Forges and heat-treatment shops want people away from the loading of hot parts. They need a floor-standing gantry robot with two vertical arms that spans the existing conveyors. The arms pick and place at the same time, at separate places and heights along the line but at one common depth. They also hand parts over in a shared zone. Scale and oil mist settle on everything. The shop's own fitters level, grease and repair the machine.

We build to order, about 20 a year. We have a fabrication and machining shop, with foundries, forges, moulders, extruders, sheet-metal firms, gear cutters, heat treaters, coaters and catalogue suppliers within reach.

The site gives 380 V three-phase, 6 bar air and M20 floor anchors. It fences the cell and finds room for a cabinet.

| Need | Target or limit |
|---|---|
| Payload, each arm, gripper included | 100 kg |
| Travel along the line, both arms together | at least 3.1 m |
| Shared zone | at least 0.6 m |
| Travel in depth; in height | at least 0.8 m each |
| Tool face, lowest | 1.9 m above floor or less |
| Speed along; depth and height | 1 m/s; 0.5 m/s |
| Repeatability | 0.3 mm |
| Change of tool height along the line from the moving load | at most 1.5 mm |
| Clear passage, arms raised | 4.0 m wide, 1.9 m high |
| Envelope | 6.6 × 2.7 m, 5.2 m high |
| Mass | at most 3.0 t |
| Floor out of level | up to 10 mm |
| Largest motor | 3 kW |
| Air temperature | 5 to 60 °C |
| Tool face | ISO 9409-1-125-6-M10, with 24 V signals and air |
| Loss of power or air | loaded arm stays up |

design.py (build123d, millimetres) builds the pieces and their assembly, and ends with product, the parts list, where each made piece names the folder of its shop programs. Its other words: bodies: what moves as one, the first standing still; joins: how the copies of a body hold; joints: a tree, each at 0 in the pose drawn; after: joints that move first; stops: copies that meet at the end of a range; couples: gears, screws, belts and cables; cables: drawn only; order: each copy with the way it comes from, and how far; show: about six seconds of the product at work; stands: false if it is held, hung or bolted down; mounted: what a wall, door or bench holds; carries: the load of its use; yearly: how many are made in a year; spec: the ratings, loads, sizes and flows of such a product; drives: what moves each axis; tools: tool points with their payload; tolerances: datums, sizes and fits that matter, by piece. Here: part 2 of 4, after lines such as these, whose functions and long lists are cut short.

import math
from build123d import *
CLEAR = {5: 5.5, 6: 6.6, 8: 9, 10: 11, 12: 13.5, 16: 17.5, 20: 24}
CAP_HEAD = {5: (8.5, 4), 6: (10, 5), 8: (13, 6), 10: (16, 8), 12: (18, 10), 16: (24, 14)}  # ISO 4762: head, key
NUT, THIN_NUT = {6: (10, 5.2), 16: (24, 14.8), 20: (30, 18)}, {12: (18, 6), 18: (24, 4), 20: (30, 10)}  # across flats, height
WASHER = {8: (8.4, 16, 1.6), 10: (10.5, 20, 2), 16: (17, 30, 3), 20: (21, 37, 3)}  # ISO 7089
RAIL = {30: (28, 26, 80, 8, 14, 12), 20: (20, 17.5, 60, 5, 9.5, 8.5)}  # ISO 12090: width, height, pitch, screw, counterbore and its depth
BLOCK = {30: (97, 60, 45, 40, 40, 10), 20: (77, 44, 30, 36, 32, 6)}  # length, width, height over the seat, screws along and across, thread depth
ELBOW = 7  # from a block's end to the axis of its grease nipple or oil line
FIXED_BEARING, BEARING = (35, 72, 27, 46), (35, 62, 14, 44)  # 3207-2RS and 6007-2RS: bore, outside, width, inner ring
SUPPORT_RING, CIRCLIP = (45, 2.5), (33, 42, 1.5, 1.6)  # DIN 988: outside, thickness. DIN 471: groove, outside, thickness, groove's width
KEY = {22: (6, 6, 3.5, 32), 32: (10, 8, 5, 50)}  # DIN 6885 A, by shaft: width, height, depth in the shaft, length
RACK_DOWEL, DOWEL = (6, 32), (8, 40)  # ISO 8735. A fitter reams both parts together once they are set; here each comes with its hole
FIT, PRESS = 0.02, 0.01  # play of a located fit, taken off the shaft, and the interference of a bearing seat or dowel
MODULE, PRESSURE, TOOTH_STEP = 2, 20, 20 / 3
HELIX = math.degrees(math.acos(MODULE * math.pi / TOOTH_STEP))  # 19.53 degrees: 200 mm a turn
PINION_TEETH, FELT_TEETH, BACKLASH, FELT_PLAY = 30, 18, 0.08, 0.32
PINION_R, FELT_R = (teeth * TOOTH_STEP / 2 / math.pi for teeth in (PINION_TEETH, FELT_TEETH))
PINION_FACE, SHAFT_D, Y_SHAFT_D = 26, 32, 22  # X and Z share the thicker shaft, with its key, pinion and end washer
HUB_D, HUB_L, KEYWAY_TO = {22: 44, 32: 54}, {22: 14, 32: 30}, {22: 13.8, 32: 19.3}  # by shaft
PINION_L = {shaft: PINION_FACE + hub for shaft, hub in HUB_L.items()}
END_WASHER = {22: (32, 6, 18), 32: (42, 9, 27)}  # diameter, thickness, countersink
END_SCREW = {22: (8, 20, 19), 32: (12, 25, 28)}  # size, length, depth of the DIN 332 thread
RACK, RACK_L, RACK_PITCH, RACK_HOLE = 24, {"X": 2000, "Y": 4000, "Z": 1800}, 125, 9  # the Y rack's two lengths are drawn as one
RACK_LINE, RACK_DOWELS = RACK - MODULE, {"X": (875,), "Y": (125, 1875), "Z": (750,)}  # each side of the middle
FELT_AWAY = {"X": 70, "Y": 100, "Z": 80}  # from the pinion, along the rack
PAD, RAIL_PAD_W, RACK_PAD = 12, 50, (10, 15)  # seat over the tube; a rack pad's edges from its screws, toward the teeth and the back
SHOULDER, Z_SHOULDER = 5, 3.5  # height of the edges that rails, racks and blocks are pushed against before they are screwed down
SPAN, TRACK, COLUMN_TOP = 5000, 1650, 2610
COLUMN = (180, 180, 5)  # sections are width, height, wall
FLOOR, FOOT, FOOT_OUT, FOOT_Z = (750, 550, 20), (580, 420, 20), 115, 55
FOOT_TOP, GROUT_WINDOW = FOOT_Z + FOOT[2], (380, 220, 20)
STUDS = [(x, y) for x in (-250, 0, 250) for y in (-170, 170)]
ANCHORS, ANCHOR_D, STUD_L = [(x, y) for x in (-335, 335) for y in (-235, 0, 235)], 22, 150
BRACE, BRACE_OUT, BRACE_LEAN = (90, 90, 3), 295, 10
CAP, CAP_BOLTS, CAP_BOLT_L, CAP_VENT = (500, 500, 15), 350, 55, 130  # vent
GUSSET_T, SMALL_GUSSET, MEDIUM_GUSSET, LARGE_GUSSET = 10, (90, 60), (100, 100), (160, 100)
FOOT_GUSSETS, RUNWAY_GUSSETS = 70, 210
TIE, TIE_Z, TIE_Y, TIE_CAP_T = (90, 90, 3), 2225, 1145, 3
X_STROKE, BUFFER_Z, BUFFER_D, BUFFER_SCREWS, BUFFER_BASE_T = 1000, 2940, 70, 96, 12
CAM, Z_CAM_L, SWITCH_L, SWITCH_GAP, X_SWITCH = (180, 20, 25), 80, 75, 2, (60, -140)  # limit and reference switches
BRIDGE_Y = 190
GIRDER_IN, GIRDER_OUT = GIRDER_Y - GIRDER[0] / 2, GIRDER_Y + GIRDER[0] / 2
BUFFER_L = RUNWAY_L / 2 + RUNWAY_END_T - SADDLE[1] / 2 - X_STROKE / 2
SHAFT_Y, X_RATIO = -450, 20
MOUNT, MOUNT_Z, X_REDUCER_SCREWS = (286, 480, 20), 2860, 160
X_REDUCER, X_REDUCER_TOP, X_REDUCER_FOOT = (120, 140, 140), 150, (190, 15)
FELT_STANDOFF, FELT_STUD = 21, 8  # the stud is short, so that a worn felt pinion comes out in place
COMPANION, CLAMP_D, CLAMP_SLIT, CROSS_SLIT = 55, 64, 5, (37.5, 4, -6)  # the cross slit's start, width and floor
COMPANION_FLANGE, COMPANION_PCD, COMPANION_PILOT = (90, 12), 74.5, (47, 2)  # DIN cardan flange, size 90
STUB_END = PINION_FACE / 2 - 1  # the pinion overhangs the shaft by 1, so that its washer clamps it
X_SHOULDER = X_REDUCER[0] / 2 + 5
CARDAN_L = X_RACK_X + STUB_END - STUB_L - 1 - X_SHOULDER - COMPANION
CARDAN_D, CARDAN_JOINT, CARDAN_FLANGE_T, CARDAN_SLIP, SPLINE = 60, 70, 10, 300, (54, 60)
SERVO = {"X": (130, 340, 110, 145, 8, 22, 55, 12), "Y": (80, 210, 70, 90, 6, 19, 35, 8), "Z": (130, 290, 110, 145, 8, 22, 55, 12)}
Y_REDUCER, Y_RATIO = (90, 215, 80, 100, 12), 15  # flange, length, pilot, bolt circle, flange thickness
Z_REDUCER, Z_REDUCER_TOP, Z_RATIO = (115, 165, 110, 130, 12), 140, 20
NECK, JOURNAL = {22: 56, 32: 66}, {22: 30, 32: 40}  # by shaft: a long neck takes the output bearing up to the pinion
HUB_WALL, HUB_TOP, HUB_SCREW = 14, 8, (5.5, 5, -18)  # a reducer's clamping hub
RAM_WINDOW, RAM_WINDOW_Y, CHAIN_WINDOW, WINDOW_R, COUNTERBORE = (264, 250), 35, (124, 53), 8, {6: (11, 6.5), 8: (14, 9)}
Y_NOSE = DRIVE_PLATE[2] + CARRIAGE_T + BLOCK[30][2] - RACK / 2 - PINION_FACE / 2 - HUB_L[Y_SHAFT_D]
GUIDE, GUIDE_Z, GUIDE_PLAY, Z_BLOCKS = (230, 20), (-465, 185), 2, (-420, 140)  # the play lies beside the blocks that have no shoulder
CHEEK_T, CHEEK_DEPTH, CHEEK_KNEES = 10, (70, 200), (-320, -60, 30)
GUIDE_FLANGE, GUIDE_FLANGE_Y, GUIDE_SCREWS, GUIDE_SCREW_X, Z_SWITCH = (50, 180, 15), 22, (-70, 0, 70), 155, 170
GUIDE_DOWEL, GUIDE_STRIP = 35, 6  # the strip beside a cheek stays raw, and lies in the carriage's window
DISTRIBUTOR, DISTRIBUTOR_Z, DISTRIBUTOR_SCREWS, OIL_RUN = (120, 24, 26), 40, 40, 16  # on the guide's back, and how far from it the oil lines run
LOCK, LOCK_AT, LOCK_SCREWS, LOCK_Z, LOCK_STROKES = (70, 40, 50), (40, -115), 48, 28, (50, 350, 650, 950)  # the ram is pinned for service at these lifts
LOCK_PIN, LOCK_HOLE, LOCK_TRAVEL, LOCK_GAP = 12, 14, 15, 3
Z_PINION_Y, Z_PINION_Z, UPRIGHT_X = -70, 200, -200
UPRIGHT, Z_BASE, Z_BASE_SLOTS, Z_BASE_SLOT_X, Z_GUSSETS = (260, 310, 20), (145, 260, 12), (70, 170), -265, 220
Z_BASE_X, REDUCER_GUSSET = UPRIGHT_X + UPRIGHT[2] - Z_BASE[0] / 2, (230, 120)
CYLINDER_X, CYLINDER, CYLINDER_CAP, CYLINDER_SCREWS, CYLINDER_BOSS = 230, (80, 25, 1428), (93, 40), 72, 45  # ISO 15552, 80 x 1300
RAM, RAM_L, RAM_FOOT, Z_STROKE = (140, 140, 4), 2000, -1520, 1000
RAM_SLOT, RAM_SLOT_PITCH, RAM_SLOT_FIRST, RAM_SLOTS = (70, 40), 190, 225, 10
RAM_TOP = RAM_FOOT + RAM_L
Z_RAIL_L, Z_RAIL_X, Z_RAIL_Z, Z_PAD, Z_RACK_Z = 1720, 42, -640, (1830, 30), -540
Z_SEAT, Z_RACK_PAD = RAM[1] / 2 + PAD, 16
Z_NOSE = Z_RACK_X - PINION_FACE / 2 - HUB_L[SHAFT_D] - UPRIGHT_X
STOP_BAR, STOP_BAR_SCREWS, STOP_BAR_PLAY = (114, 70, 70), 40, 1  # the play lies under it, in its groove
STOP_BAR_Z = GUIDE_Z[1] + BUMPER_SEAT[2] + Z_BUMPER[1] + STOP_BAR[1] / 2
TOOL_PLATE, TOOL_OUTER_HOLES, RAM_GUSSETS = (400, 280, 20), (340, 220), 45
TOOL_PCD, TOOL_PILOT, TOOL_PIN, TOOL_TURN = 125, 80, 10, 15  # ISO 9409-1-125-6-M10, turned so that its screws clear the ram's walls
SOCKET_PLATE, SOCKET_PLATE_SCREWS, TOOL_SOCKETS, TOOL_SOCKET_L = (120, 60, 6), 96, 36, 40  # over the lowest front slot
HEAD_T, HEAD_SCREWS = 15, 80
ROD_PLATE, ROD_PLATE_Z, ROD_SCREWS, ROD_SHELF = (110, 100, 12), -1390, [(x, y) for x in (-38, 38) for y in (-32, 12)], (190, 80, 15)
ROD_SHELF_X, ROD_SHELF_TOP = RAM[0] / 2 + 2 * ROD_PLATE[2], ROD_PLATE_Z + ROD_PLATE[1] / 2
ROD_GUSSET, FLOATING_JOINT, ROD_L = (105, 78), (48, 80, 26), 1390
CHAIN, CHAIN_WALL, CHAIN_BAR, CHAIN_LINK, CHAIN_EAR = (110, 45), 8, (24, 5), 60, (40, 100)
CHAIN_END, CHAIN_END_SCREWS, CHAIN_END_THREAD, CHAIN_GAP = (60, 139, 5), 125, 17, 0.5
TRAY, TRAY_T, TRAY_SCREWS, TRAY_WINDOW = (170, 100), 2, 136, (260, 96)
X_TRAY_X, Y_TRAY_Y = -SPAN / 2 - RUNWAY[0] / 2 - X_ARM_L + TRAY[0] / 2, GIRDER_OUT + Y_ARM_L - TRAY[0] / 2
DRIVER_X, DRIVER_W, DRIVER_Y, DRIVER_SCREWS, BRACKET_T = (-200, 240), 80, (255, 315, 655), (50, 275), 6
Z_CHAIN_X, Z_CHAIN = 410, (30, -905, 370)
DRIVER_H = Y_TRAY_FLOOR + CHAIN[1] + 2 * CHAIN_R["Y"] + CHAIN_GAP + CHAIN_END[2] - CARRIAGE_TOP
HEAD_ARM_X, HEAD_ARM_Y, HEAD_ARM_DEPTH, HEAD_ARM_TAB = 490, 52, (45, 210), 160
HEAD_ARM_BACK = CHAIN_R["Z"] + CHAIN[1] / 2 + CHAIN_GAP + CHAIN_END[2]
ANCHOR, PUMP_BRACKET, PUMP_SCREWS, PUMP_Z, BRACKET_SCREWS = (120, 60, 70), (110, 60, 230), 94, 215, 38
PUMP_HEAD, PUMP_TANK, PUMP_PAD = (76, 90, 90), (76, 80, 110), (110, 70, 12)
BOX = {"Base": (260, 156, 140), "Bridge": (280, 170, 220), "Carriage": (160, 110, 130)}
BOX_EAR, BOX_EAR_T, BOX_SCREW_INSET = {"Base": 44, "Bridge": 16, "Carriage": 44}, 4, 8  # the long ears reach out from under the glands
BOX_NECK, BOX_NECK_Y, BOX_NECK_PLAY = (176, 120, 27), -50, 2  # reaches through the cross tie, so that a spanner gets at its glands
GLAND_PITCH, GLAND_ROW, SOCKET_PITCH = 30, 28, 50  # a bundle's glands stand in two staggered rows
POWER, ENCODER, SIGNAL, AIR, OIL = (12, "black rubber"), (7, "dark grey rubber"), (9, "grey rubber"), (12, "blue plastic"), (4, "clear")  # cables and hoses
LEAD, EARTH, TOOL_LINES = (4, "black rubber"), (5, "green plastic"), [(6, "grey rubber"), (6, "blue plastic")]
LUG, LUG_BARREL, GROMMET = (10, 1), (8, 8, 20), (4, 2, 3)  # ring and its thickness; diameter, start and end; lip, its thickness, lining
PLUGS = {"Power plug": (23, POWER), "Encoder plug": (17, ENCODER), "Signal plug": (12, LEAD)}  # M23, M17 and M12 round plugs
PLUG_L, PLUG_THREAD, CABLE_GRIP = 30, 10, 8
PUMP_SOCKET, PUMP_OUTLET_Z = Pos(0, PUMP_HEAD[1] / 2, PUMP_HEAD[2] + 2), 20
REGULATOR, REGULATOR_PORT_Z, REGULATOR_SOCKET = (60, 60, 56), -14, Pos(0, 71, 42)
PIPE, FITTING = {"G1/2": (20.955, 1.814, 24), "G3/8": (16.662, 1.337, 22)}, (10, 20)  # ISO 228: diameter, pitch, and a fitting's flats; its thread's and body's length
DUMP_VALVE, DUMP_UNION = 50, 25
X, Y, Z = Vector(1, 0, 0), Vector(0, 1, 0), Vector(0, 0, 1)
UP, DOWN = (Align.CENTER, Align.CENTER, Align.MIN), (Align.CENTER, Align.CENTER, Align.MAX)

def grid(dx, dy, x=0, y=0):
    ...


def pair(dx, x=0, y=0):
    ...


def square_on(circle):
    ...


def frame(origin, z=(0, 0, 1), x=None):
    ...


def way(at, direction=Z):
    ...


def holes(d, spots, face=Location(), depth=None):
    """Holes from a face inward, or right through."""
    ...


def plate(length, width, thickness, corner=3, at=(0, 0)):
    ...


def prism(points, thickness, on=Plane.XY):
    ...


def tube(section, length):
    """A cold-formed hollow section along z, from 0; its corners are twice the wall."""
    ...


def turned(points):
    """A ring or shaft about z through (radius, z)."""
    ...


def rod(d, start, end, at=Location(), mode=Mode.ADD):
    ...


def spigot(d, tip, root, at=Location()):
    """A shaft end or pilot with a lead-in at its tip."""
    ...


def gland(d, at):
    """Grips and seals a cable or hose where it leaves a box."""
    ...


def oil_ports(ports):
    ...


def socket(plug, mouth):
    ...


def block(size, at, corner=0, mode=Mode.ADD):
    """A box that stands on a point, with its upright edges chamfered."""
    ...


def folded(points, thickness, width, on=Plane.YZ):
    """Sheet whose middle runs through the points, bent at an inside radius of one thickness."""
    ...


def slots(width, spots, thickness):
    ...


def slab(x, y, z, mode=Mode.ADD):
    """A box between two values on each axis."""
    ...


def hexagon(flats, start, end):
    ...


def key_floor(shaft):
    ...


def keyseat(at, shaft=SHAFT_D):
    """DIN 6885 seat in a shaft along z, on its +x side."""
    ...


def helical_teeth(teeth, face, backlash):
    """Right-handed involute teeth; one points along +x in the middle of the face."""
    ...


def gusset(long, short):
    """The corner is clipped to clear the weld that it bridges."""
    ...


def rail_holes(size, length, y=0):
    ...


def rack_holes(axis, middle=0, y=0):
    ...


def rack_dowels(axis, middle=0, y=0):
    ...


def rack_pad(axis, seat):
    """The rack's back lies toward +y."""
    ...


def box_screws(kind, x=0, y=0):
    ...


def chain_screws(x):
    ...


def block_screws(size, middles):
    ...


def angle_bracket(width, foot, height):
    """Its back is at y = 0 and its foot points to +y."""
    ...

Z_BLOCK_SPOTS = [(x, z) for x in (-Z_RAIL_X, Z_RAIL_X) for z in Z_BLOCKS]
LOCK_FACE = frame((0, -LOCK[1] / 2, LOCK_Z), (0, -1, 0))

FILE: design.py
def make_lock_block():
    with BuildPart() as part:
        Box(*LOCK, align=UP)
        holes(CLEAR[10], pair(LOCK_SCREWS))
        holes(20, [(0, 0)], LOCK_FACE)
    return part.part


def make_guide_cheek():
    narrow, wide = CHEEK_DEPTH
    with BuildPart() as part:
        prism([(0, GUIDE_Z[0]), (narrow, GUIDE_Z[0]), (narrow, CHEEK_KNEES[0]), (wide, CHEEK_KNEES[1]), (wide, CHEEK_KNEES[2]), (narrow, GUIDE_Z[1]), (0, GUIDE_Z[1])], CHEEK_T)
    return part.part


GUIDE_FLANGE_X = GUIDE[0] / 2 + CHEEK_T + GUIDE_FLANGE[0] / 2


def make_guide_flange():
    """Its top face here lies on the carriage. It is milled after welding with the cutter's side, from +x, where nothing stands in the way."""
    width, length, thickness = GUIDE_FLANGE
    with BuildPart() as part:
        Box(*GUIDE_FLANGE, align=UP)
        slab((-width / 2, GUIDE_STRIP - width / 2), (-length / 2, length / 2), (thickness, thickness + SHOULDER))
        holes(CLEAR[10], [(GUIDE_SCREW_X - GUIDE_FLANGE_X, y) for y in GUIDE_SCREWS])
        holes(DOWEL[0], [(GUIDE_SCREW_X - GUIDE_FLANGE_X, GUIDE_DOWEL)])
    return part.part


UPRIGHT_FELT = (PINION_R - FELT_R, FELT_AWAY["Z"])


def make_reducer_upright():
    """The reducer's axis is at the origin."""
    low, half = Z_BASE[2] - Z_PINION_Z, UPRIGHT[0] / 2
    with BuildPart() as part:
        with BuildSketch() as outline:
            Polygon((-half, low), (half, low), (half, low + UPRIGHT[1]), (-half, low + UPRIGHT[1]), align=None)
            chamfer(outline.vertices().group_by(Axis.Y)[-1], 25)
        extrude(amount=UPRIGHT[2])
        holes(Z_REDUCER[2], [(0, 0)])
        holes(CLEAR[8], square_on(Z_REDUCER[3]))
        holes(8, [UPRIGHT_FELT])
    return part.part


def make_reducer_gusset():
    return gusset(*REDUCER_GUSSET)


Z_BASE_SLOT_SPOTS = grid(*Z_BASE_SLOTS, Z_BASE_SLOT_X - Z_BASE_X)


def make_reducer_base():
    """Its slots set the pinion's backlash. Its top face here lies on the carriage, and is milled after welding."""
    with BuildPart() as part:
        Box(*Z_BASE, align=UP)
        slots(CLEAR[10], Z_BASE_SLOT_SPOTS, Z_BASE[2])
    return part.part


def make_chain_driver():
    start, knee, end = DRIVER_Y
    with BuildPart() as part:
        folded([(start, BRACKET_T / 2), (knee, BRACKET_T / 2), (knee, DRIVER_H + BRACKET_T / 2), (end, DRIVER_H + BRACKET_T / 2)], BRACKET_T, DRIVER_W)
        holes(CLEAR[6], pair(DRIVER_SCREWS[0], y=DRIVER_SCREWS[1]) + [(0, Y_TRAY_Y + side * CHAIN_END_SCREWS / 2) for side in (-1, 1)])
    return part.part


def make_chain_anchor():
    with BuildPart() as part:
        angle_bracket(*ANCHOR)
        holes(6, pair(CHAIN_EAR[1]), frame((0, 0, Z_CHAIN[0] + CHAIN_EAR[0] / 2), (0, 1, 0)))
    return part.part


# ---- Rams
RAM_SLOT_Z = [RAM_SLOT_FIRST + k * RAM_SLOT_PITCH for k in range(RAM_SLOTS)]
RAM_FRONT = frame((0, -RAM[1] / 2, 0), (0, -1, 0))
SOCKET_PLATE_AT = RAM_FRONT * Pos(0, RAM_SLOT_FIRST) * Rot(0, 0, 90)


def make_ram():
    with BuildPart() as part:
        tube(RAM, RAM_L)
        for wall in (Plane.XZ.offset(RAM[1] / 2), Plane.YZ.offset(RAM[0] / 2)):
            with BuildSketch(wall):
                with Locations(*[(0, z) for z in RAM_SLOT_Z]):
                    SlotOverall(*RAM_SLOT, rotation=90)
            extrude(amount=-RAM[2], mode=Mode.SUBTRACT)
        holes(LOCK_HOLE, [(LOCK_AT[0], LOCK_Z - lift - RAM_FOOT) for lift in LOCK_STROKES], RAM_FRONT, RAM[2])
        holes(5, pair(SOCKET_PLATE_SCREWS), SOCKET_PLATE_AT, RAM[2])
    return part.part


Z_RIB, STOP_SEAT = (RAIL[20][0] / 2, Z_PAD[1] / 2), [STOP_BAR_Z - Z_RAIL_Z + z for z in (-STOP_BAR[1] / 2 - STOP_BAR_PLAY, STOP_BAR[1] / 2)]


def make_z_rail_pad():
    """The rail's middle is at the origin. The stop bar sits in the groove beyond its end, whose far wall takes the blow."""
    ends, edges, top = (-Z_RAIL_L / 2, Z_PAD[0] - Z_RAIL_L / 2), (-Z_PAD[1] / 2, Z_PAD[1] / 2), (PAD, PAD + Z_SHOULDER)
    with BuildPart() as part:
        slab(ends, edges, (0, PAD))
        slab((ends[0], STOP_SEAT[0]), Z_RIB, top)
        slab((STOP_SEAT[1], ends[1]), edges, top)
        holes(5, rail_holes(20, Z_RAIL_L))
        holes(10, pair(STOP_BAR_SCREWS, STOP_BAR_Z - Z_RAIL_Z))
    return part.part


def make_z_rack_pad():
    return rack_pad("Z", Z_RACK_PAD)


def on_tool_circle(*angles):
    return [(TOOL_PCD / 2 * math.cos(math.radians(TOOL_TURN + a)), TOOL_PCD / 2 * math.sin(math.radians(TOOL_TURN + a))) for a in angles]


TOOL_SCREWS, TOOL_DOWEL = on_tool_circle(*range(30, 360, 60)), on_tool_circle(0)


def make_tool_plate():
    """Its top face here is the gripper's, and is milled after welding, square to the rails."""
    with BuildPart() as part:
        plate(*TOOL_PLATE, corner=WINDOW_R)
        with Locations((0, 0, TOOL_PLATE[2])):
            CounterSinkHole(TOOL_PILOT / 2, TOOL_PILOT / 2 + 1, counter_sink_angle=90)
        holes(10, TOOL_SCREWS)
        holes(TOOL_PIN, TOOL_DOWEL)
        holes(10, grid(*TOOL_OUTER_HOLES))  # for a wide gripper
    return part.part


def make_socket_plate():
    """Comes off with both sockets and their lines."""
    with BuildPart() as part:
        plate(*SOCKET_PLATE, corner=WINDOW_R)
        holes(20, pair(TOOL_SOCKETS))
        holes(CLEAR[5], pair(SOCKET_PLATE_SCREWS))
    return part.part


def make_head_plate():
    with BuildPart() as part:
        plate(*RAM[:2], HEAD_T, corner=2 * RAM[2])
        holes(8, grid(HEAD_SCREWS, HEAD_SCREWS))
    return part.part


HEAD_ARM_DROP = RAM_TOP + HEAD_T - Z_CHAIN[2] + CHAIN_END[0] / 2


def make_head_arm():
    """Reaches round the cylinder to the moving end of the Z chain; its underside is at z = 0."""
    half, back, top = RAM[0] / 2, HEAD_ARM_BACK + BRACKET_T, BRACKET_T
    shallow, deep, tab = top - HEAD_ARM_DEPTH[0], top - HEAD_ARM_DEPTH[1], HEAD_ARM_X - HEAD_ARM_TAB
    with BuildPart() as part:
        folded([(-half, top / 2), (back - top / 2, top / 2), (back - top / 2, deep)], top, 2 * HEAD_ARM_X)
        with BuildSketch():
            Polygon((-half, -half), (half, -half), (2 * half, HEAD_ARM_Y), (HEAD_ARM_X, HEAD_ARM_Y), (HEAD_ARM_X, back), (-half, back), align=None)
        extrude(amount=HEAD_ARM_X, both=True, mode=Mode.INTERSECT)
        with BuildSketch(Plane.XZ):
            Polygon((-half, deep), (tab, deep), (tab, shallow), (-half, shallow), align=None)
        extrude(amount=-back, mode=Mode.SUBTRACT)
        holes(CLEAR[8], grid(HEAD_SCREWS, HEAD_SCREWS))
        holes(CLEAR[6], pair(CHAIN_END_SCREWS, Z_CHAIN_X), frame((0, back, -HEAD_ARM_DROP), (0, 1, 0)))
    return part.part


def make_stop_bar():
    with BuildPart() as part:
        Box(*STOP_BAR, align=UP)
        holes(CLEAR[10], grid(2 * Z_RAIL_X, STOP_BAR_SCREWS))
    return part.part


def make_rod_pad():
    with BuildPart() as part:
        plate(*ROD_PLATE)
        holes(8, ROD_SCREWS)
    return part.part


def make_rod_back():
    with BuildPart() as part:
        plate(*ROD_PLATE)
        holes(CLEAR[8], ROD_SCREWS)
    return part.part


def make_rod_gusset():
    return gusset(*ROD_GUSSET)


def make_rod_shelf():
    length, width, thickness = ROD_SHELF
    with BuildPart() as part:
        with BuildSketch() as outline:
            Rectangle(length, width, align=(Align.MIN, Align.CENTER))
            fillet(outline.vertices().group_by(Axis.X)[-1], width / 4)
        extrude(amount=thickness)
        holes(ANCHOR_D, [(CYLINDER_X - ROD_SHELF_X, 0)])
    return part.part


# ---- Bought: guides and racks
def rail_section(size, play=0):
    width, height = RAIL[size][:2]
    side = [(width / 2, 0), (width / 2, 0.25 * height), (0.34 * width, 0.4 * height), (0.34 * width, 0.55 * height), (width / 2, 0.72 * height), (width / 2, 0.9 * height), (0.42 * width, height)]
    with BuildSketch(Plane.YZ) as outline:
        Polygon(*side, *[(-y, z) for y, z in side[::-1]], align=None)
        if play:
            offset(amount=play, kind=Kind.INTERSECTION)
    return outline.sketch


def make_rail(size, length):
    _, height, _, screw, bore, depth = RAIL[size]
    with BuildPart() as part:
        extrude(rail_section(size), length / 2, both=True)
        with Locations(*[(x, y, height) for x, y in rail_holes(size, length)]):
            CounterBoreHole(CLEAR[screw] / 2, bore / 2, depth)
    return part.part


def make_guide_block(size, piped=False):
    """Its datum side is +y. Its elbow ends in a grease nipple that points to -y, or takes an oil line from above."""
    length, width, height, _, _, depth = BLOCK[size]
    lift, elbow = size / 5, Pos(length / 2 + ELBOW, 0, 0.8 * height)
    with BuildPart() as part:
        block((0.72 * length, width, height - lift), (0, 0, lift))
        block((length, width - 2, height - lift - 2), (0, 0, lift + 0.5), 1.5)  # end caps and seals
        rod(size / 5, -ELBOW, 0, elbow * Rot(0, 90, 0))
        if piped:
            rod(8, -3, 5.5, elbow)
            holes(OIL[0], [(0, 0)], elbow * Pos(0, 0, 5.5), 5.5)
        else:
            rod(8, -4, 14, elbow * Rot(90, 0, 0))
        extrude(rail_section(size, 0.03), length, both=True, mode=Mode.SUBTRACT)
        holes(RAIL[size][3], block_screws(size, [(0, 0)]), Pos(0, 0, height), depth)
    return part.part


def make_rack(axis):
    """Teeth up; a gap lies in the middle of its length. The screws enter from +y."""
    length, lean, slope = RACK_L[axis], math.tan(math.radians(HELIX)), math.tan(math.radians(PRESSURE)) / math.cos(math.radians(HELIX))
    gap = [(TOOTH_STEP / 4 + rise * slope, RACK_LINE + rise) for rise in (-1.25 * MODULE, MODULE + 0.2)]
    with BuildPart() as part:
        Box(length, RACK, RACK, align=UP)
        with BuildSketch(Plane.XZ) as gaps:
            with GridLocations(TOOTH_STEP, 1, round(length / TOOTH_STEP) + 3, 1):
                Polygon(*gap, *[(-x, z) for x, z in gap[::-1]], align=None)
        extrude(gaps.sketch.moved(Pos(RACK * lean, -RACK, 0)), 3 * RACK, dir=(-lean, 1, 0), mode=Mode.SUBTRACT)
        with Locations(*[frame((x, RACK / 2, RACK_HOLE), (0, 1, 0)) for x, _ in rack_holes(axis)]):
            CounterBoreHole(3.5, 5.5, 7, 2 * RACK)
        holes(RACK_DOWEL[0], rack_dowels(axis), frame((0, RACK / 2, RACK_HOLE), (0, 1, 0)), RACK)
    return part.part


def make_pinion(shaft):
    bore, hub, low, top = shaft / 2, HUB_D[shaft] / 2, -PINION_FACE / 2, PINION_FACE / 2 + HUB_L[shaft]
    with BuildPart() as part:
        helical_teeth(PINION_TEETH, PINION_FACE, BACKLASH)
        turned([(0, -low), (hub, -low), (hub, top - 1), (hub - 1, top), (0, top)])
        with Locations((0, 0, top)):
            CounterSinkHole(bore, bore + 0.5, counter_sink_angle=90)
        slab((0, KEYWAY_TO[shaft]), (-KEY[shaft][0] / 2, KEY[shaft][0] / 2), (low, top), Mode.SUBTRACT)
    return part.part


def make_felt_pinion():
    with BuildPart() as part:
        helical_teeth(FELT_TEETH, RACK, FELT_PLAY)
        holes(12.1, [(0, 0)])
    return part.part


def make_felt_axle(standoff):
    """The wheel's middle is at z = 0. Oil comes in through the M8 stud, whose bore and fitting are left out"""
    face = RACK / 2
    with BuildPart() as part:
        rod(18, -face - 3, -face - 0.2)
        rod(12, -face - 0.2, face + 0.2)
        add(hexagon(15, face + 0.2, face + standoff))
        rod(8, face + standoff, face + standoff + FELT_STUD)
    return part.part


# ---- Bought: servos and reducers. A servo's flange is at z = 0 and its shaft points to -z
def servo_sockets(kind):
    """Mouths of the power and the encoder socket."""
    flange, length = SERVO[kind][:2]
    return [frame((0.46 * flange + 20, 0, z * length), (1, 0, 0)) for z in (0.55, 0.85)]


def make_servo(kind):
    flange, length, pilot, circle, screw, shaft, _, thickness = SERVO[kind]
    body = 0.92 * flange
    with BuildPart() as part:
        block((flange, flange, thickness), (0, 0, 0), 0.05 * flange)
        block((body, body, 0.72 * length), (0, 0, 0), 0.23 * flange)
        block((body - 4, body - 4, 0.94 * length), (0, 0, 0), 0.23 * flange)  # brake and encoder
        rod(0.7 * flange, 0, length)
        spigot(pilot - FIT, -3, 0)
        for plug, mouth in zip(PLUGS, servo_sockets(kind)):
            socket(plug, mouth)
        holes(CLEAR[screw], square_on(circle))
        rod(shaft + 0.1, -3, 0.7 * length, mode=Mode.SUBTRACT)
        rod(0.56 * flange + 1, 19, 0.6 * length + 1, mode=Mode.SUBTRACT)
    return part.part


def make_servo_rotor(kind):
    flange, length, _, _, _, shaft, reach, _ = SERVO[kind]
    with BuildPart() as part:
        spigot(shaft, -reach, 0.7 * length - 1)
        rod(0.56 * flange, 20, 0.6 * length)
    return part.part


def make_plug(kind):
    """The socket's mouth is at z = 0."""
    d, (cable, _) = PLUGS[kind]
    with BuildPart() as part:
        turned([(d / 2, -PLUG_THREAD), (d / 2 + 3, -PLUG_THREAD), (d / 2 + 3, 5), (d / 2, 5), (d / 2, PLUG_L - 8), (cable / 2 + 2, PLUG_L), (cable / 2, PLUG_L), (cable / 2, 0), (d / 2, 0)])
    return part.part


INPUT_REACH = {"X": X_REDUCER_TOP - JOURNAL[SHAFT_D] / 2 - 0.2, "Y": Y_REDUCER[1] / 2 - 0.2, "Z": Z_REDUCER_TOP - JOURNAL[SHAFT_D] / 2 - 0.2}


def hub_screw_at(kind):
    return frame((SERVO[kind][5] / 2 + HUB_SCREW[0], *HUB_SCREW[1:]), (0, 1, 0))


def make_reducer_input(kind):
    """The clamping hub and the sun or bevel shaft, below the servo's flange."""
    shaft, reach = SERVO[kind][5:7]
    with BuildPart() as part:
        rod(shaft + 2 * HUB_WALL, -reach - 8, -HUB_TOP)
        rod(16, -INPUT_REACH[kind], -reach)
        rod(shaft, -reach - 1, 0, mode=Mode.SUBTRACT)
        block((shaft + 2 * HUB_WALL, 1.5, reach), (shaft, 0, -reach), mode=Mode.SUBTRACT)
        for d, start, end in ((COUNTERBORE[6][0], 0, 30), (CLEAR[6], -HUB_SCREW[1], 0), (6, -30, 0)):
            rod(d, start, end, hub_screw_at(kind), Mode.SUBTRACT)
    return part.part


def motor_adapter(kind, at):
    flange, _, pilot, circle, screw, shaft, reach, _ = SERVO[kind]
    side = max(flange, Y_REDUCER[0] + 6)
    block((side, side, 28), at * Pos(0, 0, -28), 0.06 * side)
    rod(pilot, -5, 0, at, Mode.SUBTRACT)
    rod(shaft + 2 * HUB_WALL + 2, -reach - 9, 0, at, Mode.SUBTRACT)
    rod(COUNTERBORE[6][0], 0, side, at * hub_screw_at(kind), Mode.SUBTRACT)  # the key's way to the hub
    rod(16.1, -INPUT_REACH[kind] - 2, 0, at, Mode.SUBTRACT)
    holes(screw, square_on(circle), at, 16)


def output_flange(reducer, screw, shaft, nose, inside):
    flange, _, pilot, circle, thickness = reducer
    block((flange, flange, thickness), (0, 0, 0), 0.06 * flange)
    spigot(pilot - FIT, -10, 0)
    rod(NECK[shaft], 2 - nose, 0)
    holes(screw, square_on(circle), Pos(0, 0, thickness), thickness)
    rod(JOURNAL[shaft] + 0.1, -nose, inside + 1, mode=Mode.SUBTRACT)


Y_SERVO_AT = Pos(0, 0, Y_REDUCER[1]) * Rot(0, 0, 90)


def make_y_reducer():
    flange, length = Y_REDUCER[:2]
    with BuildPart() as part:
        rod(flange - 6, 0, length - 28)
        motor_adapter("Y", Y_SERVO_AT)
        output_flange(Y_REDUCER, 6, Y_SHAFT_D, Y_NOSE, length / 2)
    return part.part


Z_SERVO_AT = frame((0, -Z_REDUCER_TOP, Z_REDUCER[1]), (0, -1, 0), (1, 0, 0))


def make_z_reducer():
    flange, length = Z_REDUCER[:2]
    with BuildPart() as part:
        rod(flange - 5, 0, length - flange / 2)
        block((flange, flange, flange), frame((-flange / 2, 0, length), (1, 0, 0)), flange / 4)
        rod(flange - 10, -Z_REDUCER_TOP + flange / 4, -28, Z_SERVO_AT)
        motor_adapter("Z", Z_SERVO_AT)
        output_flange(Z_REDUCER, 8, SHAFT_D, Z_NOSE, length + 15)
    return part.part


def shaft_tip(shaft, nose):
    return frame((0, 0, 1 - nose - PINION_L[shaft]), (0, 0, -1))


def make_reducer_output(shaft, nose, inside):
    tip = shaft_tip(shaft, nose)
    with BuildPart() as part:
        rod(JOURNAL[shaft], -nose, inside)
        spigot(shaft + PRESS, tip.position.Z, -nose)
        keyseat(Pos(0, 0, tip.position.Z + PINION_L[shaft] / 2), shaft)
        holes(END_SCREW[shaft][0], [(0, 0)], tip, END_SCREW[shaft][2])
    return part.part


X_FOOT_Y, X_SERVO_AT = -GIRDER_OUT - MOUNT[2] - SHAFT_Y, Pos(0, 0, X_REDUCER_TOP) * Rot(0, 0, 180)


def make_x_reducer():
    side, thickness = X_REDUCER_FOOT
    foot = frame((0, X_FOOT_Y, 0), (0, -1, 0))
    with BuildPart() as part:
        block((X_REDUCER[1], X_REDUCER[2], X_REDUCER[0]), frame((-X_REDUCER[0] / 2, 0, 0), (1, 0, 0)), 20)
        block((side, side, thickness), foot, 8)
        block((100, 100, X_FOOT_Y), foot)
        rod(110, 0, X_REDUCER_TOP - 28)
        motor_adapter("X", X_SERVO_AT)
        holes(JOURNAL[SHAFT_D] + 0.1, [(0, 0)], frame((0, 0, 0), (1, 0, 0)))
        holes(CLEAR[10], grid(X_REDUCER_SCREWS, X_REDUCER_SCREWS), foot * Pos(0, 0, thickness), thickness)
    return part.part


def make_x_reducer_output():
    with BuildPart() as part:
        for side in (-1, 1):
            end = frame((0, 0, 0), (side, 0, 0))
            rod(JOURNAL[SHAFT_D], 0, X_SHOULDER, end)
            spigot(SHAFT_D - FIT, X_SHOULDER + COMPANION - 1, X_SHOULDER, end)
    return part.part


def cardan_joint(end):
    """A flange yoke, its cross and the shaft's yoke. They are drawn as one, and the spline as a plain round"""
    rod(COMPANION_FLANGE[0], 0, CARDAN_FLANGE_T, end)
    rod(CARDAN_D, CARDAN_FLANGE_T, CARDAN_JOINT - 36, end)
    rod(CARDAN_D + 4, CARDAN_JOINT + 36, CARDAN_JOINT + 60, end)
    for side, across in ((-1, (1, 0, 0)), (1, (0, 1, 0))):
        cross = end * frame((0, 0, CARDAN_JOINT), across, (0, 0, side))
        rod(22, -43, 43, cross)
        for z in (-40, 24):
            with BuildSketch(Plane(cross).offset(z)) as ear:
                SlotCenterPoint((14, 0), (28, 0), 36)
            extrude(ear.sketch, 16)
    rod(COMPANION_PILOT[0], 0, COMPANION_PILOT[1] + 0.5, end, Mode.SUBTRACT)
    holes(CLEAR[8], square_on(COMPANION_PCD), end * Pos(0, 0, CARDAN_FLANGE_T), CARDAN_FLANGE_T)


def make_cardan_shaft():
    """Its flange is at z = 0, and its far end slides over the slip yoke."""
    mouth = CARDAN_L - CARDAN_SLIP + 32
    with BuildPart() as part:
        rod(CARDAN_D, CARDAN_JOINT + 45, mouth)
        for z in (0, 26):
            rod(CARDAN_D + 4, mouth - z - 12, mouth - z)
        cardan_joint(Location())
        holes(SPLINE[0] + 0.1, [(0, 0)], Pos(0, 0, mouth), SPLINE[1] + 72)
    return part.part


def make_cardan_slip_yoke():
    with BuildPart() as part:
        rod(SPLINE[0], CARDAN_JOINT + 45, CARDAN_SLIP + SPLINE[1])
        cardan_joint(Location())
    return part.part


def make_bearing_ring(bearing, inner):
    """The balls are drawn as one bead on the inner ring, in the outer ring's groove"""
    bore, outer, width, ring = bearing
    with BuildPart() as part:
        rod(ring if inner else outer, 0, width)
        holes(bore if inner else ring + 0.1, [(0, 0)])
        with Locations((0, 0, width / 2)):
            Torus((bore + outer) / 4, (outer - bore) / 7 + 0.04 * (not inner), mode=Mode.ADD if inner else Mode.SUBTRACT)
    return part.part


def make_support_ring():
    with BuildPart() as part:
        rod(SUPPORT_RING[0], 0, SUPPORT_RING[1])
        holes(FIXED_BEARING[0] + 0.1, [(0, 0)])
    return part.part


def make_circlip():
    groove, outer, thickness, _ = CIRCLIP
    with BuildPart() as part:
        rod(outer, 0, thickness)
        holes(groove, [(0, 0)])
        slab((0, outer), (-2, 2), (0, thickness), Mode.SUBTRACT)
    return part.part


def make_key(shaft):
    with BuildPart() as part:
        with BuildSketch():
            SlotOverall(KEY[shaft][3], KEY[shaft][0])
        extrude(amount=KEY[shaft][1])
    return part.part


def make_dowel(d, length):
    """Its thread takes the puller."""
    with BuildPart() as part:
        spigot(d + PRESS, -length, 0)
        holes(d / 2 + 1, [(0, 0)], depth=d)
    return part.part


LOCK_NOSE = LOCK[1] / 2 - LOCK_AT[1] - RAM[1] / 2 - LOCK_GAP


def make_index_bolt():
    """Its hexagon seats on z = 0. Its spring, and the notch that keeps the pin drawn back, are left out"""
    with BuildPart() as part:
        rod(20, -LOCK_NOSE, 0)
        add(hexagon(24, 0, 10))
        holes(LOCK_PIN + 0.06, [(0, 0)])
        rod(LOCK_PIN + 3.1, -LOCK_TRAVEL - 6, 0, mode=Mode.SUBTRACT)
    return part.part


def make_index_pin():
    """Drawn back; its collar ends its travel both ways."""
    with BuildPart() as part:
        spigot(LOCK_PIN, -LOCK_NOSE, LOCK_TRAVEL + 11)
        rod(LOCK_PIN + 3, -6, 0)
        rod(35, LOCK_TRAVEL + 11, LOCK_TRAVEL + 30)
    return part.part


# ---- Bought: air, oil, buffers and electrics
CYLINDER_PORT = frame((0, CYLINDER_CAP[0] / 2, CYLINDER_CAP[1] / 2), (0, 1, 0))
REGULATOR_PORTS = [frame((side * REGULATOR[0] / 2, REGULATOR[1] / 2, REGULATOR_PORT_Z), (side, 0, 0)) for side in (-1, 1)]
PUMP_OUTLETS = [frame((side * PUMP_HEAD[0] / 2, PUMP_HEAD[1] / 2, PUMP_OUTLET_Z), (side, 0, 0)) for side in (-1, 1)]
PORT_DEPTH, HOSE_END = FITTING[0] + 2, Pos(0, 0, FITTING[1] - CABLE_GRIP)


def make_cylinder_barrel():
    bore, stem, length = CYLINDER
    side, cap = CYLINDER_CAP
    with BuildPart() as part:
        rod(bore + 7, cap, length - cap)
        for x, y in grid(CYLINDER_SCREWS - 2, CYLINDER_SCREWS - 2):
            rod(20, cap, length - cap, Pos(x, y))
        for z in (0, length - cap):
            block((side, side, cap), (0, 0, z), 5)
        rod(CYLINDER_BOSS, -20, 0)
        rod(22, 0, 2, Pos(0, 0, length - cap) * CYLINDER_PORT)  # the room over the piston breathes through a flat silencer
        holes(PIPE["G3/8"][0], [(0, 0)], CYLINDER_PORT, PORT_DEPTH)
        rod(bore, cap, length - cap, mode=Mode.SUBTRACT)
        rod(stem + 0.1, -20, cap, mode=Mode.SUBTRACT)
        holes(10, grid(CYLINDER_SCREWS, CYLINDER_SCREWS), Rot(180, 0, 0), 17)
    return part.part


def make_piston_rod():
    with BuildPart() as part:
        rod(20, 0, 40)
        rod(CYLINDER[1], 40, ROD_L)
        rod(CYLINDER[0] - 0.1, ROD_L, ROD_L + 48)
    return part.part


def make_floating_joint():
    d, height, depth = FLOATING_JOINT
    with BuildPart() as part:
        rod(20, -40, 0)
        rod(d, 0, height - depth)
        add(hexagon(32, height - depth, height))
        holes(20, [(0, 0)], Pos(0, 0, height), depth + 3)
    return part.part


def make_runway_buffer():
    with BuildPart() as part:
        plate(BUFFER_SCREWS + 24, BUFFER_D + 6, BUFFER_BASE_T, corner=6)
        rod(BUFFER_D, 0, BUFFER_L)
        fillet(part.edges().sort_by(Axis.Z)[-1], 12)
        holes(10, pair(BUFFER_SCREWS))
    return part.part


def make_bumper(d, height, stud, stud_length):
    with BuildPart() as part:
        rod(d, 0, height)
        fillet(part.edges().sort_by(Axis.Z)[-1], 6)
        rod(stud, -stud_length, 0)
    return part.part

def make_energy_chain(radius, fixed, moving, ear_side=-1):
    """The bend's centre is at the origin and its runs go to -x, the fixed one below."""
    width, height = CHAIN
    count = round(math.pi * radius / CHAIN_LINK + 0.5)
    pins = [(-fixed + k * fixed / round(fixed / CHAIN_LINK), -radius) for k in range(round(fixed / CHAIN_LINK))]
    pins += [(radius * math.sin(math.pi * k / count), -radius * math.cos(math.pi * k / count)) for k in range(count)]
    pins += [(-k * moving / round(moving / CHAIN_LINK), radius) for k in range(round(moving / CHAIN_LINK) + 1)]
    links = [Pos((a[0] + b[0]) / 2, (a[1] + b[1]) / 2) * Rot(0, 0, math.degrees(math.atan2(b[1] - a[1], b[0] - a[0]))) for a, b in zip(pins, pins[1:])]
    rim = {-1: [], 1: []}
    for link, before, a, b in zip(links, links[:1] + links, pins, pins[1:]):
        for side, relief in ((-1, 4), (1, 11)):  # the links are relieved on the inside, where they close up
            half = math.dist(a, b) / 2 - relief
            notch = Vector(a) + (way(link, Y) + way(before, Y)).normalized() * side * (height / 2 - 8)
            rim[side] += [(p.X, p.Y) for p in (notch, *[(link * Pos(x, side * height / 2)).position for x in (-half, half)])]
    with BuildPart() as part:
        for y in (-width / 2, width / 2 - CHAIN_WALL):
            prism(rim[-1] + [(-moving, radius + height / 4), (-moving, radius - height / 4)] + rim[1][::-1], CHAIN_WALL, Plane.XZ.offset(y))
        with Locations(*[Location(Plane.XZ) * link * Pos(0, side * (height - CHAIN_BAR[1]) / 2) for link in links for side in (-1, 1)]):
            Box(*CHAIN_BAR, width - 2 * CHAIN_WALL)
        low = -radius + ear_side * (height - CHAIN_BAR[1]) / 2 - CHAIN_BAR[1] / 2
        block((CHAIN_EAR[0] + 12, width + 6, CHAIN_BAR[1]), (6 - fixed - CHAIN_EAR[0] / 2, 0, low))
        holes(CLEAR[6], chain_screws(-fixed - CHAIN_EAR[0] / 2), Pos(0, 0, low + CHAIN_BAR[1]), CHAIN_BAR[1])
    return part.part


def make_chain_end():
    """The chain's moving end bracket; its back is at z = 0."""
    length, width, back = CHAIN_END
    with BuildPart() as part:
        Box(length, width, back + CHAIN[1] - 5, align=DOWN)
        with Locations((0, 0, -back)):
            Box(length, CHAIN[0] + 2 * CHAIN_GAP, CHAIN[1], align=DOWN, mode=Mode.SUBTRACT)
        holes(6, [(0, side * CHAIN_END_SCREWS / 2) for side in (-1, 1)], depth=CHAIN_END_THREAD)
    return part.part


def wall_ears():
    block((PUMP_BRACKET[0], 24, 4), frame((0, 0, 0), (0, 1, 0)))
    holes(CLEAR[6], pair(PUMP_SCREWS), frame((0, 4, 0), (0, 1, 0)), 4)


def make_oil_pump():
    """Its back is at y = 0."""
    width, depth, height = PUMP_HEAD
    with BuildPart() as part:
        block((width, depth, height * 0.6), (0, depth / 2, -12), 5)
        block((width - 20, depth - 16, height), (0, depth / 2, -12), 8)
        socket("Signal plug", PUMP_SOCKET)
        oil_ports(PUMP_OUTLETS)  # one that has no line is plugged
        wall_ears()
    return part.part


DISTRIBUTOR_PORTS = [frame((side * DISTRIBUTOR[0] / 2, 0, OIL_RUN), (side, 0, 0)) for side in (-1, 1)]
DISTRIBUTOR_PORTS += [frame((x, math.copysign(DISTRIBUTOR[1] / 2, z), OIL_RUN), (0, z, 0)) for x, z in Z_BLOCK_SPOTS]


def make_oil_distributor():
    """Its back is at z = 0. Its ports: the inlet, the felt pinion's, and one for each of the ram's blocks."""
    with BuildPart() as part:
        Box(*DISTRIBUTOR, align=UP)
        oil_ports(DISTRIBUTOR_PORTS)
        holes(CLEAR[5], pair(DISTRIBUTOR_SCREWS))
    return part.part


def make_oil_tank():
    width, depth, height = PUMP_TANK
    with BuildPart() as part:
        with BuildSketch(Plane((0, PUMP_HEAD[1] / 2 + 2, -12))):
            RectangleRounded(width, depth, 10)
        extrude(amount=-height)
        offset(amount=-3, openings=part.faces().sort_by(Axis.Z)[-1])
    return part.part


def make_air_regulator():
    with BuildPart() as part:
        block(REGULATOR, (0, 30, -28), 6)
        for port in REGULATOR_PORTS:
            holes(PIPE["G1/2"][0], [(0, 0)], port, PORT_DEPTH)
        rod(44, -120, -28, Pos(0, 30))  # filter bowl
        rod(38, 28, 75, Pos(0, 30))  # knob
        rod(42, 60, 82, frame((0, 0, 0), (0, 1, 0)))  # pressure switch with its gauge
        socket("Signal plug", REGULATOR_SOCKET)
        wall_ears()
    return part.part


DUMP_INLET, DUMP_X = frame((0, 0, 0), (1, 0, 0)), DUMP_UNION + DUMP_VALVE / 2
DUMP_OUTLET, DUMP_AT = frame((DUMP_X, 0, -DUMP_VALVE / 2), (0, 0, -1)), Pos(REGULATOR_PORTS[1].position)
AIR_PORTS = [REGULATOR_PORTS[0], DUMP_AT * DUMP_OUTLET]


def make_dump_valve():
    """A quarter turn of its knob shuts off the regulator and vents the cylinder, and a padlock keeps it so. Its spool is left out"""
    (d, _, flats), top = PIPE["G1/2"], DUMP_VALVE / 2
    with BuildPart() as part:
        rod(d, -FITTING[0], DUMP_UNION, DUMP_INLET)
        add(DUMP_INLET * hexagon(flats, 0, 12))  # union nut
        block((DUMP_VALVE,) * 3, (DUMP_X, 0, -top), 4)
        rod(36, top, top + 16, Pos(DUMP_X, 0))
        block((DUMP_VALVE, 10, 18), (DUMP_X, 0, top + 16))
        holes(8, [(DUMP_X + 15, -top - 25)], frame((0, 0, 0), (0, 1, 0)))  # for the padlock
        rod(20, top, top + 30, frame((DUMP_X, 0, 0), (0, 1, 0)))  # silencer
        holes(d, [(0, 0)], DUMP_OUTLET, PORT_DEPTH)
    return part.part


def make_air_fitting(size):
    (d, _, flats), (thread, body) = PIPE[size], FITTING
    with BuildPart() as part:
        rod(d, -thread, 0)
        add(hexagon(flats, 0, 8))
        rod(AIR[0] + 8, 8, body)
        holes(AIR[0] - 3, [(0, 0)])
        holes(AIR[0], [(0, 0)], Pos(0, 0, body), CABLE_GRIP)
    return part.part


def make_junction_box(kind):
    length, width, height = BOX[kind]
    with BuildPart() as part:
        plate(length + 2 * BOX_EAR[kind], width if kind == "Base" else 40, BOX_EAR_T)
        block((length, width, height - 12), (0, 0, 0), 5)
        block((length - 2, width - 2, height - 11), (0, 0, 0), 5)
        block((length, width, 11), (0, 0, height - 11), 5)  # lid
        holes(CLEAR[6], box_screws(kind))
        if kind == "Bridge":
            block(BOX_NECK, (BOX_NECK_Y, 0, -BOX_NECK[2]), 4)
        for d, at in box_entries(kind):  # one that has no line is plugged
            gland(d, at)
        if kind == "Base":  # in the lid: M23 for each motor, M17 for each encoder, M23 for each signal cable, the air coupling and the earth stud
            for y, sizes in zip((-1, 0, 1), ([23] * 5, [17] * 5, [23] * 3 + [20, 8])):
                for k, d in enumerate(sizes):
                    rod(d, height, height + 22, Pos((k - 2) * SOCKET_PITCH, y * SOCKET_PITCH))
    return part.part


def make_earth_lug():
    """Its barrel points to +x."""
    (ring, thickness), (barrel, start, end) = LUG, LUG_BARREL
    along = frame((0, 0, barrel / 2), (1, 0, 0))
    with BuildPart() as part:
        rod(ring, 0, thickness)
        block((start + 2, barrel / 2, thickness), (start / 2 + 1, 0, 0))
        rod(barrel - 0.4, start, end, along)
        rod(EARTH[0], start + 2, end, along, Mode.SUBTRACT)
        holes(CLEAR[5], [(0, 0)])
    return part.part


def make_grommet(hole, wall):
    """Lines a hole in a wall that lies under z = 0."""
    lip, thickness, lining = GROMMET
    with BuildPart() as part:
        for grow, start, end in ((lip, -wall - thickness, -wall), (0, -wall, 0), (lip, 0, thickness), (-lining, -wall - thickness, thickness)):
            with BuildSketch(Plane.XY.offset(start)):
                add(hole)
                if grow:
                    offset(amount=grow)
            extrude(amount=end - start, mode=Mode.SUBTRACT if grow < 0 else Mode.ADD)
    return part.part


def make_switch(d, length):
    """It looks along -z, and its plug goes on its other end."""
    with BuildPart() as part:
        rod(d, 0, length - PLUG_THREAD - 4)
        socket("Signal plug", Pos(0, 0, length))
    return part.part


def make_tool_socket(mouth):
    with BuildPart() as part:
        add(hexagon(26, -5, 0))
        rod(20, 0, SOCKET_PLATE[2] + 6)
        rod(14, SOCKET_PLATE[2], TOOL_SOCKET_L)  # back shell, which grips the line
        holes(mouth, [(0, 0)], frame((0, 0, -5), (0, 0, -1)), 14)
        holes(TOOL_LINES[0][0], [(0, 0)], Pos(0, 0, TOOL_SOCKET_L), CABLE_GRIP)
    return part.part


# ---- Bought: fasteners
def make_cap_screw(size, length):
    head, key = CAP_HEAD[size]
    with BuildPart() as part:
        rod(head, 0, size)
        rod(size, -length, 0)
        add(hexagon(key, 0.45 * size, size), mode=Mode.SUBTRACT)
    return part.part


def make_countersunk_screw(shaft):
    (size, length, _), head = END_SCREW[shaft], END_WASHER[shaft][2]
    with BuildPart() as part:
        turned([(0, 0), (head / 2, 0), (size / 2, (size - head) / 2), (size / 2, -length), (0, -length)])
        add(hexagon(round(2 * size / 3), -0.36 * size, 0), mode=Mode.SUBTRACT)
    return part.part


def make_hexagon_bolt():
    with BuildPart() as part:
        add(hexagon(24, 0, 10))
        rod(16, -CAP_BOLT_L, 0)
    return part.part


def make_levelling_stud():
    with BuildPart() as part:
        rod(20, -STUD_L, 0)
    return part.part


def make_nut(size, kind=NUT):
    with BuildPart() as part:
        add(hexagon(kind[size][0], 0, kind[size][1]))
        holes(size, [(0, 0)])
    return part.part


def make_washer(size):
    bore, outer, thickness = WASHER[size]
    with BuildPart() as part:
        rod(outer, 0, thickness)
        holes(bore, [(0, 0)])
    return part.part


# ---- Layout: where each copy lies, what moves with it, and the order of assembly
places, bodies, joins, joints, couples, stops, drives, cables, order = {}, {"frame": []}, [], [], [], [], [], [], []
BRIDGE, LOCKED = Pos(0, BRIDGE_Y, 0), [(5, 8), (5, 10), (6, 10), (6, 12), (6, 16), (6, 20), (8, 20)]  # screws with a short grip are set with thread lock


def place(piece, body, *spots):
    """Enters copies of a piece, and gives their names."""
    before = len(places.setdefault(piece, []))
    places[piece] += spots
    names = [f"{piece}-{before + k + 1}" for k in range(len(spots))]
    bodies.setdefault(body, []).extend(names)
    return names


def rounded(vector):
    return [round(v, 3) + 0 for v in vector]


def put(names, direction=None, travel=250):
    return {"put": names, "from": rounded(direction), "travel": travel} if direction else {"put": names}


def fit(steps, piece, body, spots, direction=None, travel=250, to=(), how="weld"):
    """Places copies, brings them in from a direction (their own +z if none is given) and joins them to others."""
    names = place(piece, body, *spots)
    steps.append(put(names, direction or way(spots[0]), travel) if steps else put(names))
    joins.extend([name, other, how] for name in names for other in to)
    return names


def screw(steps, size, length, body, face, spots, washer=False):
    seats = [face * Pos(*spot) for spot in spots]
    if washer:
        fit(steps, f"Washer M{size}", body, seats, travel=30)
        seats = [seat * Pos(0, 0, WASHER[size][2]) for seat in seats]
    return fit(steps, f"Cap screw M{size}x{length}" + ", thread lock" * ((size, length) in LOCKED), body, seats, travel=length + 15)


def bench(name, steps):
    """Builds a group aside, and gives its name for a later step."""
    order.append({"group": name, "steps": steps})
    return ["@" + name]


def web(at, long, short):
    """A gusset with its corner at a point and its legs along two directions."""
    return Location(Plane(at, x_dir=long, z_dir=Vector(long).cross(short))) * Pos(0, 0, -GUSSET_T / 2)


def meshing(rack, along, radius, side):
    """A wheel on a rack: its z is its axis, toward that side of the rack, and its x points at the teeth."""
    return rack * frame((along, 0, RACK_LINE + radius), (0, side, 0), (0, 0, -1))


def lay_rail(steps, piece, size, length, body, at):
    fit(steps, piece, body, [at], travel=60)
    screw(steps, RAIL[size][3], 25 if size == 30 else 16, body, at * Pos(0, 0, RAIL[size][1] - RAIL[size][5]), rail_holes(size, length))


def lay_rack(steps, axis, body, at, pads):
    """Screws it down and dowels it to its pad, or to the left and the right one; gives its place and name."""
    name, face = fit(steps, f"{axis} rack", body, [at], way(at, Y), 40), at * frame((0, RACK / 2, RACK_HOLE), (0, 1, 0))
    screw(steps, 6, 25, body, face * Pos(0, 0, -7), rack_holes(axis))
    for spot in [face * Pos(*spot) for spot in rack_dowels(axis)]:
        fit(steps, "Rack dowel", body, [spot], travel=45, to=pads[-1:] if spot.position.X > 0 else pads[:1], how="press")
    return at, name[0]


def pin(steps, body, face, spots, to):
    fit(steps, "Dowel", body, [face * Pos(*spot) for spot in spots], travel=DOWEL[1] + 15, to=to, how="press")


def fit_pinion(steps, body, wheel, on, shaft=SHAFT_D):
    key, pinion, washer = ("Key", "Pinion", "End washer") if shaft == SHAFT_D else ("Y key", "Y pinion", "Y end washer")
    floor = wheel * Pos(0, 0, PINION_L[shaft] / 2 - STUB_END) * key_floor(shaft)
    steps.append({"put": place(key, body, floor), "path": [rounded(way(floor) * (KEY[shaft][2] + 1)), rounded(way(wheel) * -70)]})
    names = fit(steps, pinion, body, [wheel], -way(wheel), 70, [on], "press")
    end = wheel * frame((0, 0, -PINION_FACE / 2), (0, 0, -1))
    fit(steps, washer, body, [end], travel=30)
    fit(steps, "Countersunk screw M{}x{}, thread lock".format(*END_SCREW[shaft]), body, [end * Pos(0, 0, END_WASHER[shaft][1])], travel=40)
    return names[0]


def roll(body, on, wheel, axis, moves, radius, between):
    """A wheel's hinge, coupled to its axis; moves is the way that the wheel's centre goes along the rack."""
    joints.append({"name": body, "type": "hinge", "on": on, "moves": body, "at": rounded(wheel.position), "axis": rounded(moves.cross(way(wheel, X)))})
    couples.append({"follows": body, "drive": axis, "ratio": round(math.degrees(1 / radius), 4), "between": between})


def fit_felt(steps, axle, body, on, wheel, axis, moves, rack):
    names = place(axle, on, wheel) + place("Felt pinion", body, wheel * Rot(0, 0, math.degrees(FELT_AWAY[axis[0]] / FELT_R)))
    steps.append(put(names, -way(wheel), 60))
    roll(body, on, wheel, axis, moves, FELT_R, [names[1], rack])


def fit_servo(steps, kind, axis, on, at, hub, output, ratio):
    size, circle, thickness = SERVO[kind][4], SERVO[kind][3], SERVO[kind][7]
    rotor = f"{axis} rotor"
    names = place(f"{kind} servo", on, at) + place(f"{kind} servo rotor", rotor, at)
    steps.append(put(names, way(at), 90))
    screw(steps, size, 25 if size == 8 else 20, on, at * Pos(0, 0, thickness), square_on(circle))
    screw(steps, 6, 16, rotor, at * hub_screw_at(kind), [(0, 0)])
    steps[-1]["travel"] = SERVO[kind][0]
    joins.append([hub, names[1], "clamp"])
    for plug, mouth in zip(PLUGS, servo_sockets(kind)):
        fit(steps, plug, on, [at * mouth], travel=25)
    joints.append({"name": rotor, "type": "hinge", "on": on, "moves": rotor, "at": rounded(at.position), "axis": rounded(way(at))})
    couples.append({"follows": rotor, "drive": f"{axis} pinion", "ratio": ratio, "between": [hub, output], "unit": True})
    return names


def fit_switch(steps, body, face, behind):
    """A switch that looks along -z of its face, with its tip that far behind it. Gives the place where its lead ends."""
    fit(steps, "Proximity switch", body, [face * Pos(0, 0, -behind)], travel=SWITCH_L + 20)
    fit(steps, "Thin nut M12x1", body, [face], travel=40)
    return fit_plug(steps, body, face * Pos(0, 0, SWITCH_L - behind))


def fit_plug(steps, body, mouth):
    fit(steps, "Signal plug", body, [mouth], travel=PLUG_THREAD + 5)
    return mouth * Pos(0, 0, -CABLE_GRIP)


def fit_wall_unit(pieces, mouth, body, at):
    order.append(put([place(piece, body, at)[0] for piece in pieces], way(at, Y), 60))
    screw(order, 6, 10, body, at * frame((0, 4, 0), (0, 1, 0)), pair(PUMP_SCREWS))
    fit_plug(order, body, at * mouth)
    return at


def fit_pump(body, at):
    return fit_wall_unit(("Oil pump", "Oil tank"), PUMP_SOCKET, body, at)


def fit_earth(body, at):
    """Gives the place where the wire ends in the lug."""
    fit(order, "Earth lug", body, [at], travel=20)
    fit(order, "Earth screw M5x8", body, [at * Pos(0, 0, LUG[1])], travel=25)
    return at * Pos(LUG_BARREL[1] + 2, 0, LUG_BARREL[0] / 2)


def fit_bracket(steps, piece, body, at):
    fit(steps, piece, body, [at], travel=60)
    screw(steps, 6, 16, body, at * Pos(0, 0, BRACKET_T), pair(PUMP_SCREWS, y=BRACKET_SCREWS))
    return at * Pos(0, BRACKET_T, PUMP_Z)


def fit_box(steps, kind, body, at, nuts=0):
    steps.append({"put": place(f"{kind} box", body, at), "path": [rounded(way(at) * 60), [0, 0, 300]]})
    screw(steps, 6, 12 if nuts else 16, body, at * Pos(0, 0, BOX_EAR_T), box_screws(kind))
    if nuts:
        fit(steps, "Nut M6", body, [at * frame((x, y, -nuts), (0, 0, -1)) for x, y in box_screws(kind)], travel=20)


def fit_level_chain(piece, body, at, radius, fixed):
    fit(order, piece, body, [at], Z, 400)
    floor = at * Pos(0, 0, -radius - CHAIN[1] / 2)
    spots = chain_screws(-fixed - CHAIN_EAR[0] / 2)
    screw(order, 6, 16, body, floor * Pos(0, 0, CHAIN_BAR[1]), spots)
    fit(order, "Nut M6", body, [floor * frame((x, y, -TRAY_T), (0, 0, -1)) for x, y in spots], travel=20)


def fit_chain_end(body, chain, radius, moving, through):
    back = chain * Pos(CHAIN_END[0] / 2 - moving, 0, radius + CHAIN[1] / 2 + CHAIN_GAP + CHAIN_END[2])
    fit(order, "Chain end", body, [back], -way(chain, X), 80)
    screw(order, 6, 20, body, back * Pos(0, 0, through), [(0, side * CHAIN_END_SCREWS / 2) for side in (-1, 1)])


def stand_column(end, side):
    at, steps, half = Pos(end * SPAN / 2, side * TRACK / 2) * Rot(0, 0, 90 - 90 * end), [], COLUMN[0] / 2
    foot = fit(steps, "Foot plate", "frame", [at * Pos(FOOT_OUT, 0, FOOT_Z)])
    column = fit(steps, "Column", "frame", [at * Pos(0, 0, FOOT_TOP)], to=foot)
    fit(steps, "Brace", "frame", [at * Pos(half + BRACE_OUT, 0, FOOT_TOP) * Rot(0, -BRACE_LEAN, 0) * Pos(-BRACE[0] / 2, 0, 0)], end * X, 500, foot + column)
    fit(steps, "Small gusset", "frame", [at * web((-half, y, FOOT_TOP), Z, -X) for y in (-FOOT_GUSSETS, FOOT_GUSSETS)], -end * X, 120, foot + column)
    fit(steps, "Medium gusset", "frame", [at * web((half, y, FOOT_TOP), Z, X) for y in (-FOOT_GUSSETS, FOOT_GUSSETS)], end * X, 400, foot + column)
    cap = fit(steps, "Cap plate", "frame", [at * Pos(0, 0, COLUMN_TOP)], to=column)
    for out in (X, Y, -X, -Y):
        fit(steps, "Medium gusset", "frame", [at * web(out * half + Z * COLUMN_TOP, out, -Z)], way(at, out), 400, cap + column)
    for out in (-1, 1):
        fit(steps, "Tie pad", "frame", [at * frame((0, out * COLUMN[1] / 2, TIE_Z), (0, out, 0))], to=column)
    weldment, floor = bench(f"column {end} {side}", steps), at * Pos(FOOT_OUT, 0, 0)
    order.append(put(place("Floor plate", "frame", floor), Z))
    fit(order, "Levelling stud", "frame", [floor * Pos(x, y, STUD_L) for x, y in STUDS])
    fit(order, "Thin nut M20", "frame", [floor * Pos(x, y, FLOOR[2]) for x, y in STUDS])  # preloads the stud in the floor plate
    fit(order, "Nut M20", "frame", [floor * Pos(x, y, FOOT_Z - NUT[20][1]) for x, y in STUDS])
    order.append(put(weldment, Z))
    fit(order, "Washer M20", "frame", [floor * Pos(x, y, FOOT_TOP) for x, y in STUDS], travel=100)
    fit(order, "Nut M20", "frame", [floor * Pos(x, y, FOOT_TOP + WASHER[20][2]) for x, y in STUDS], travel=100)
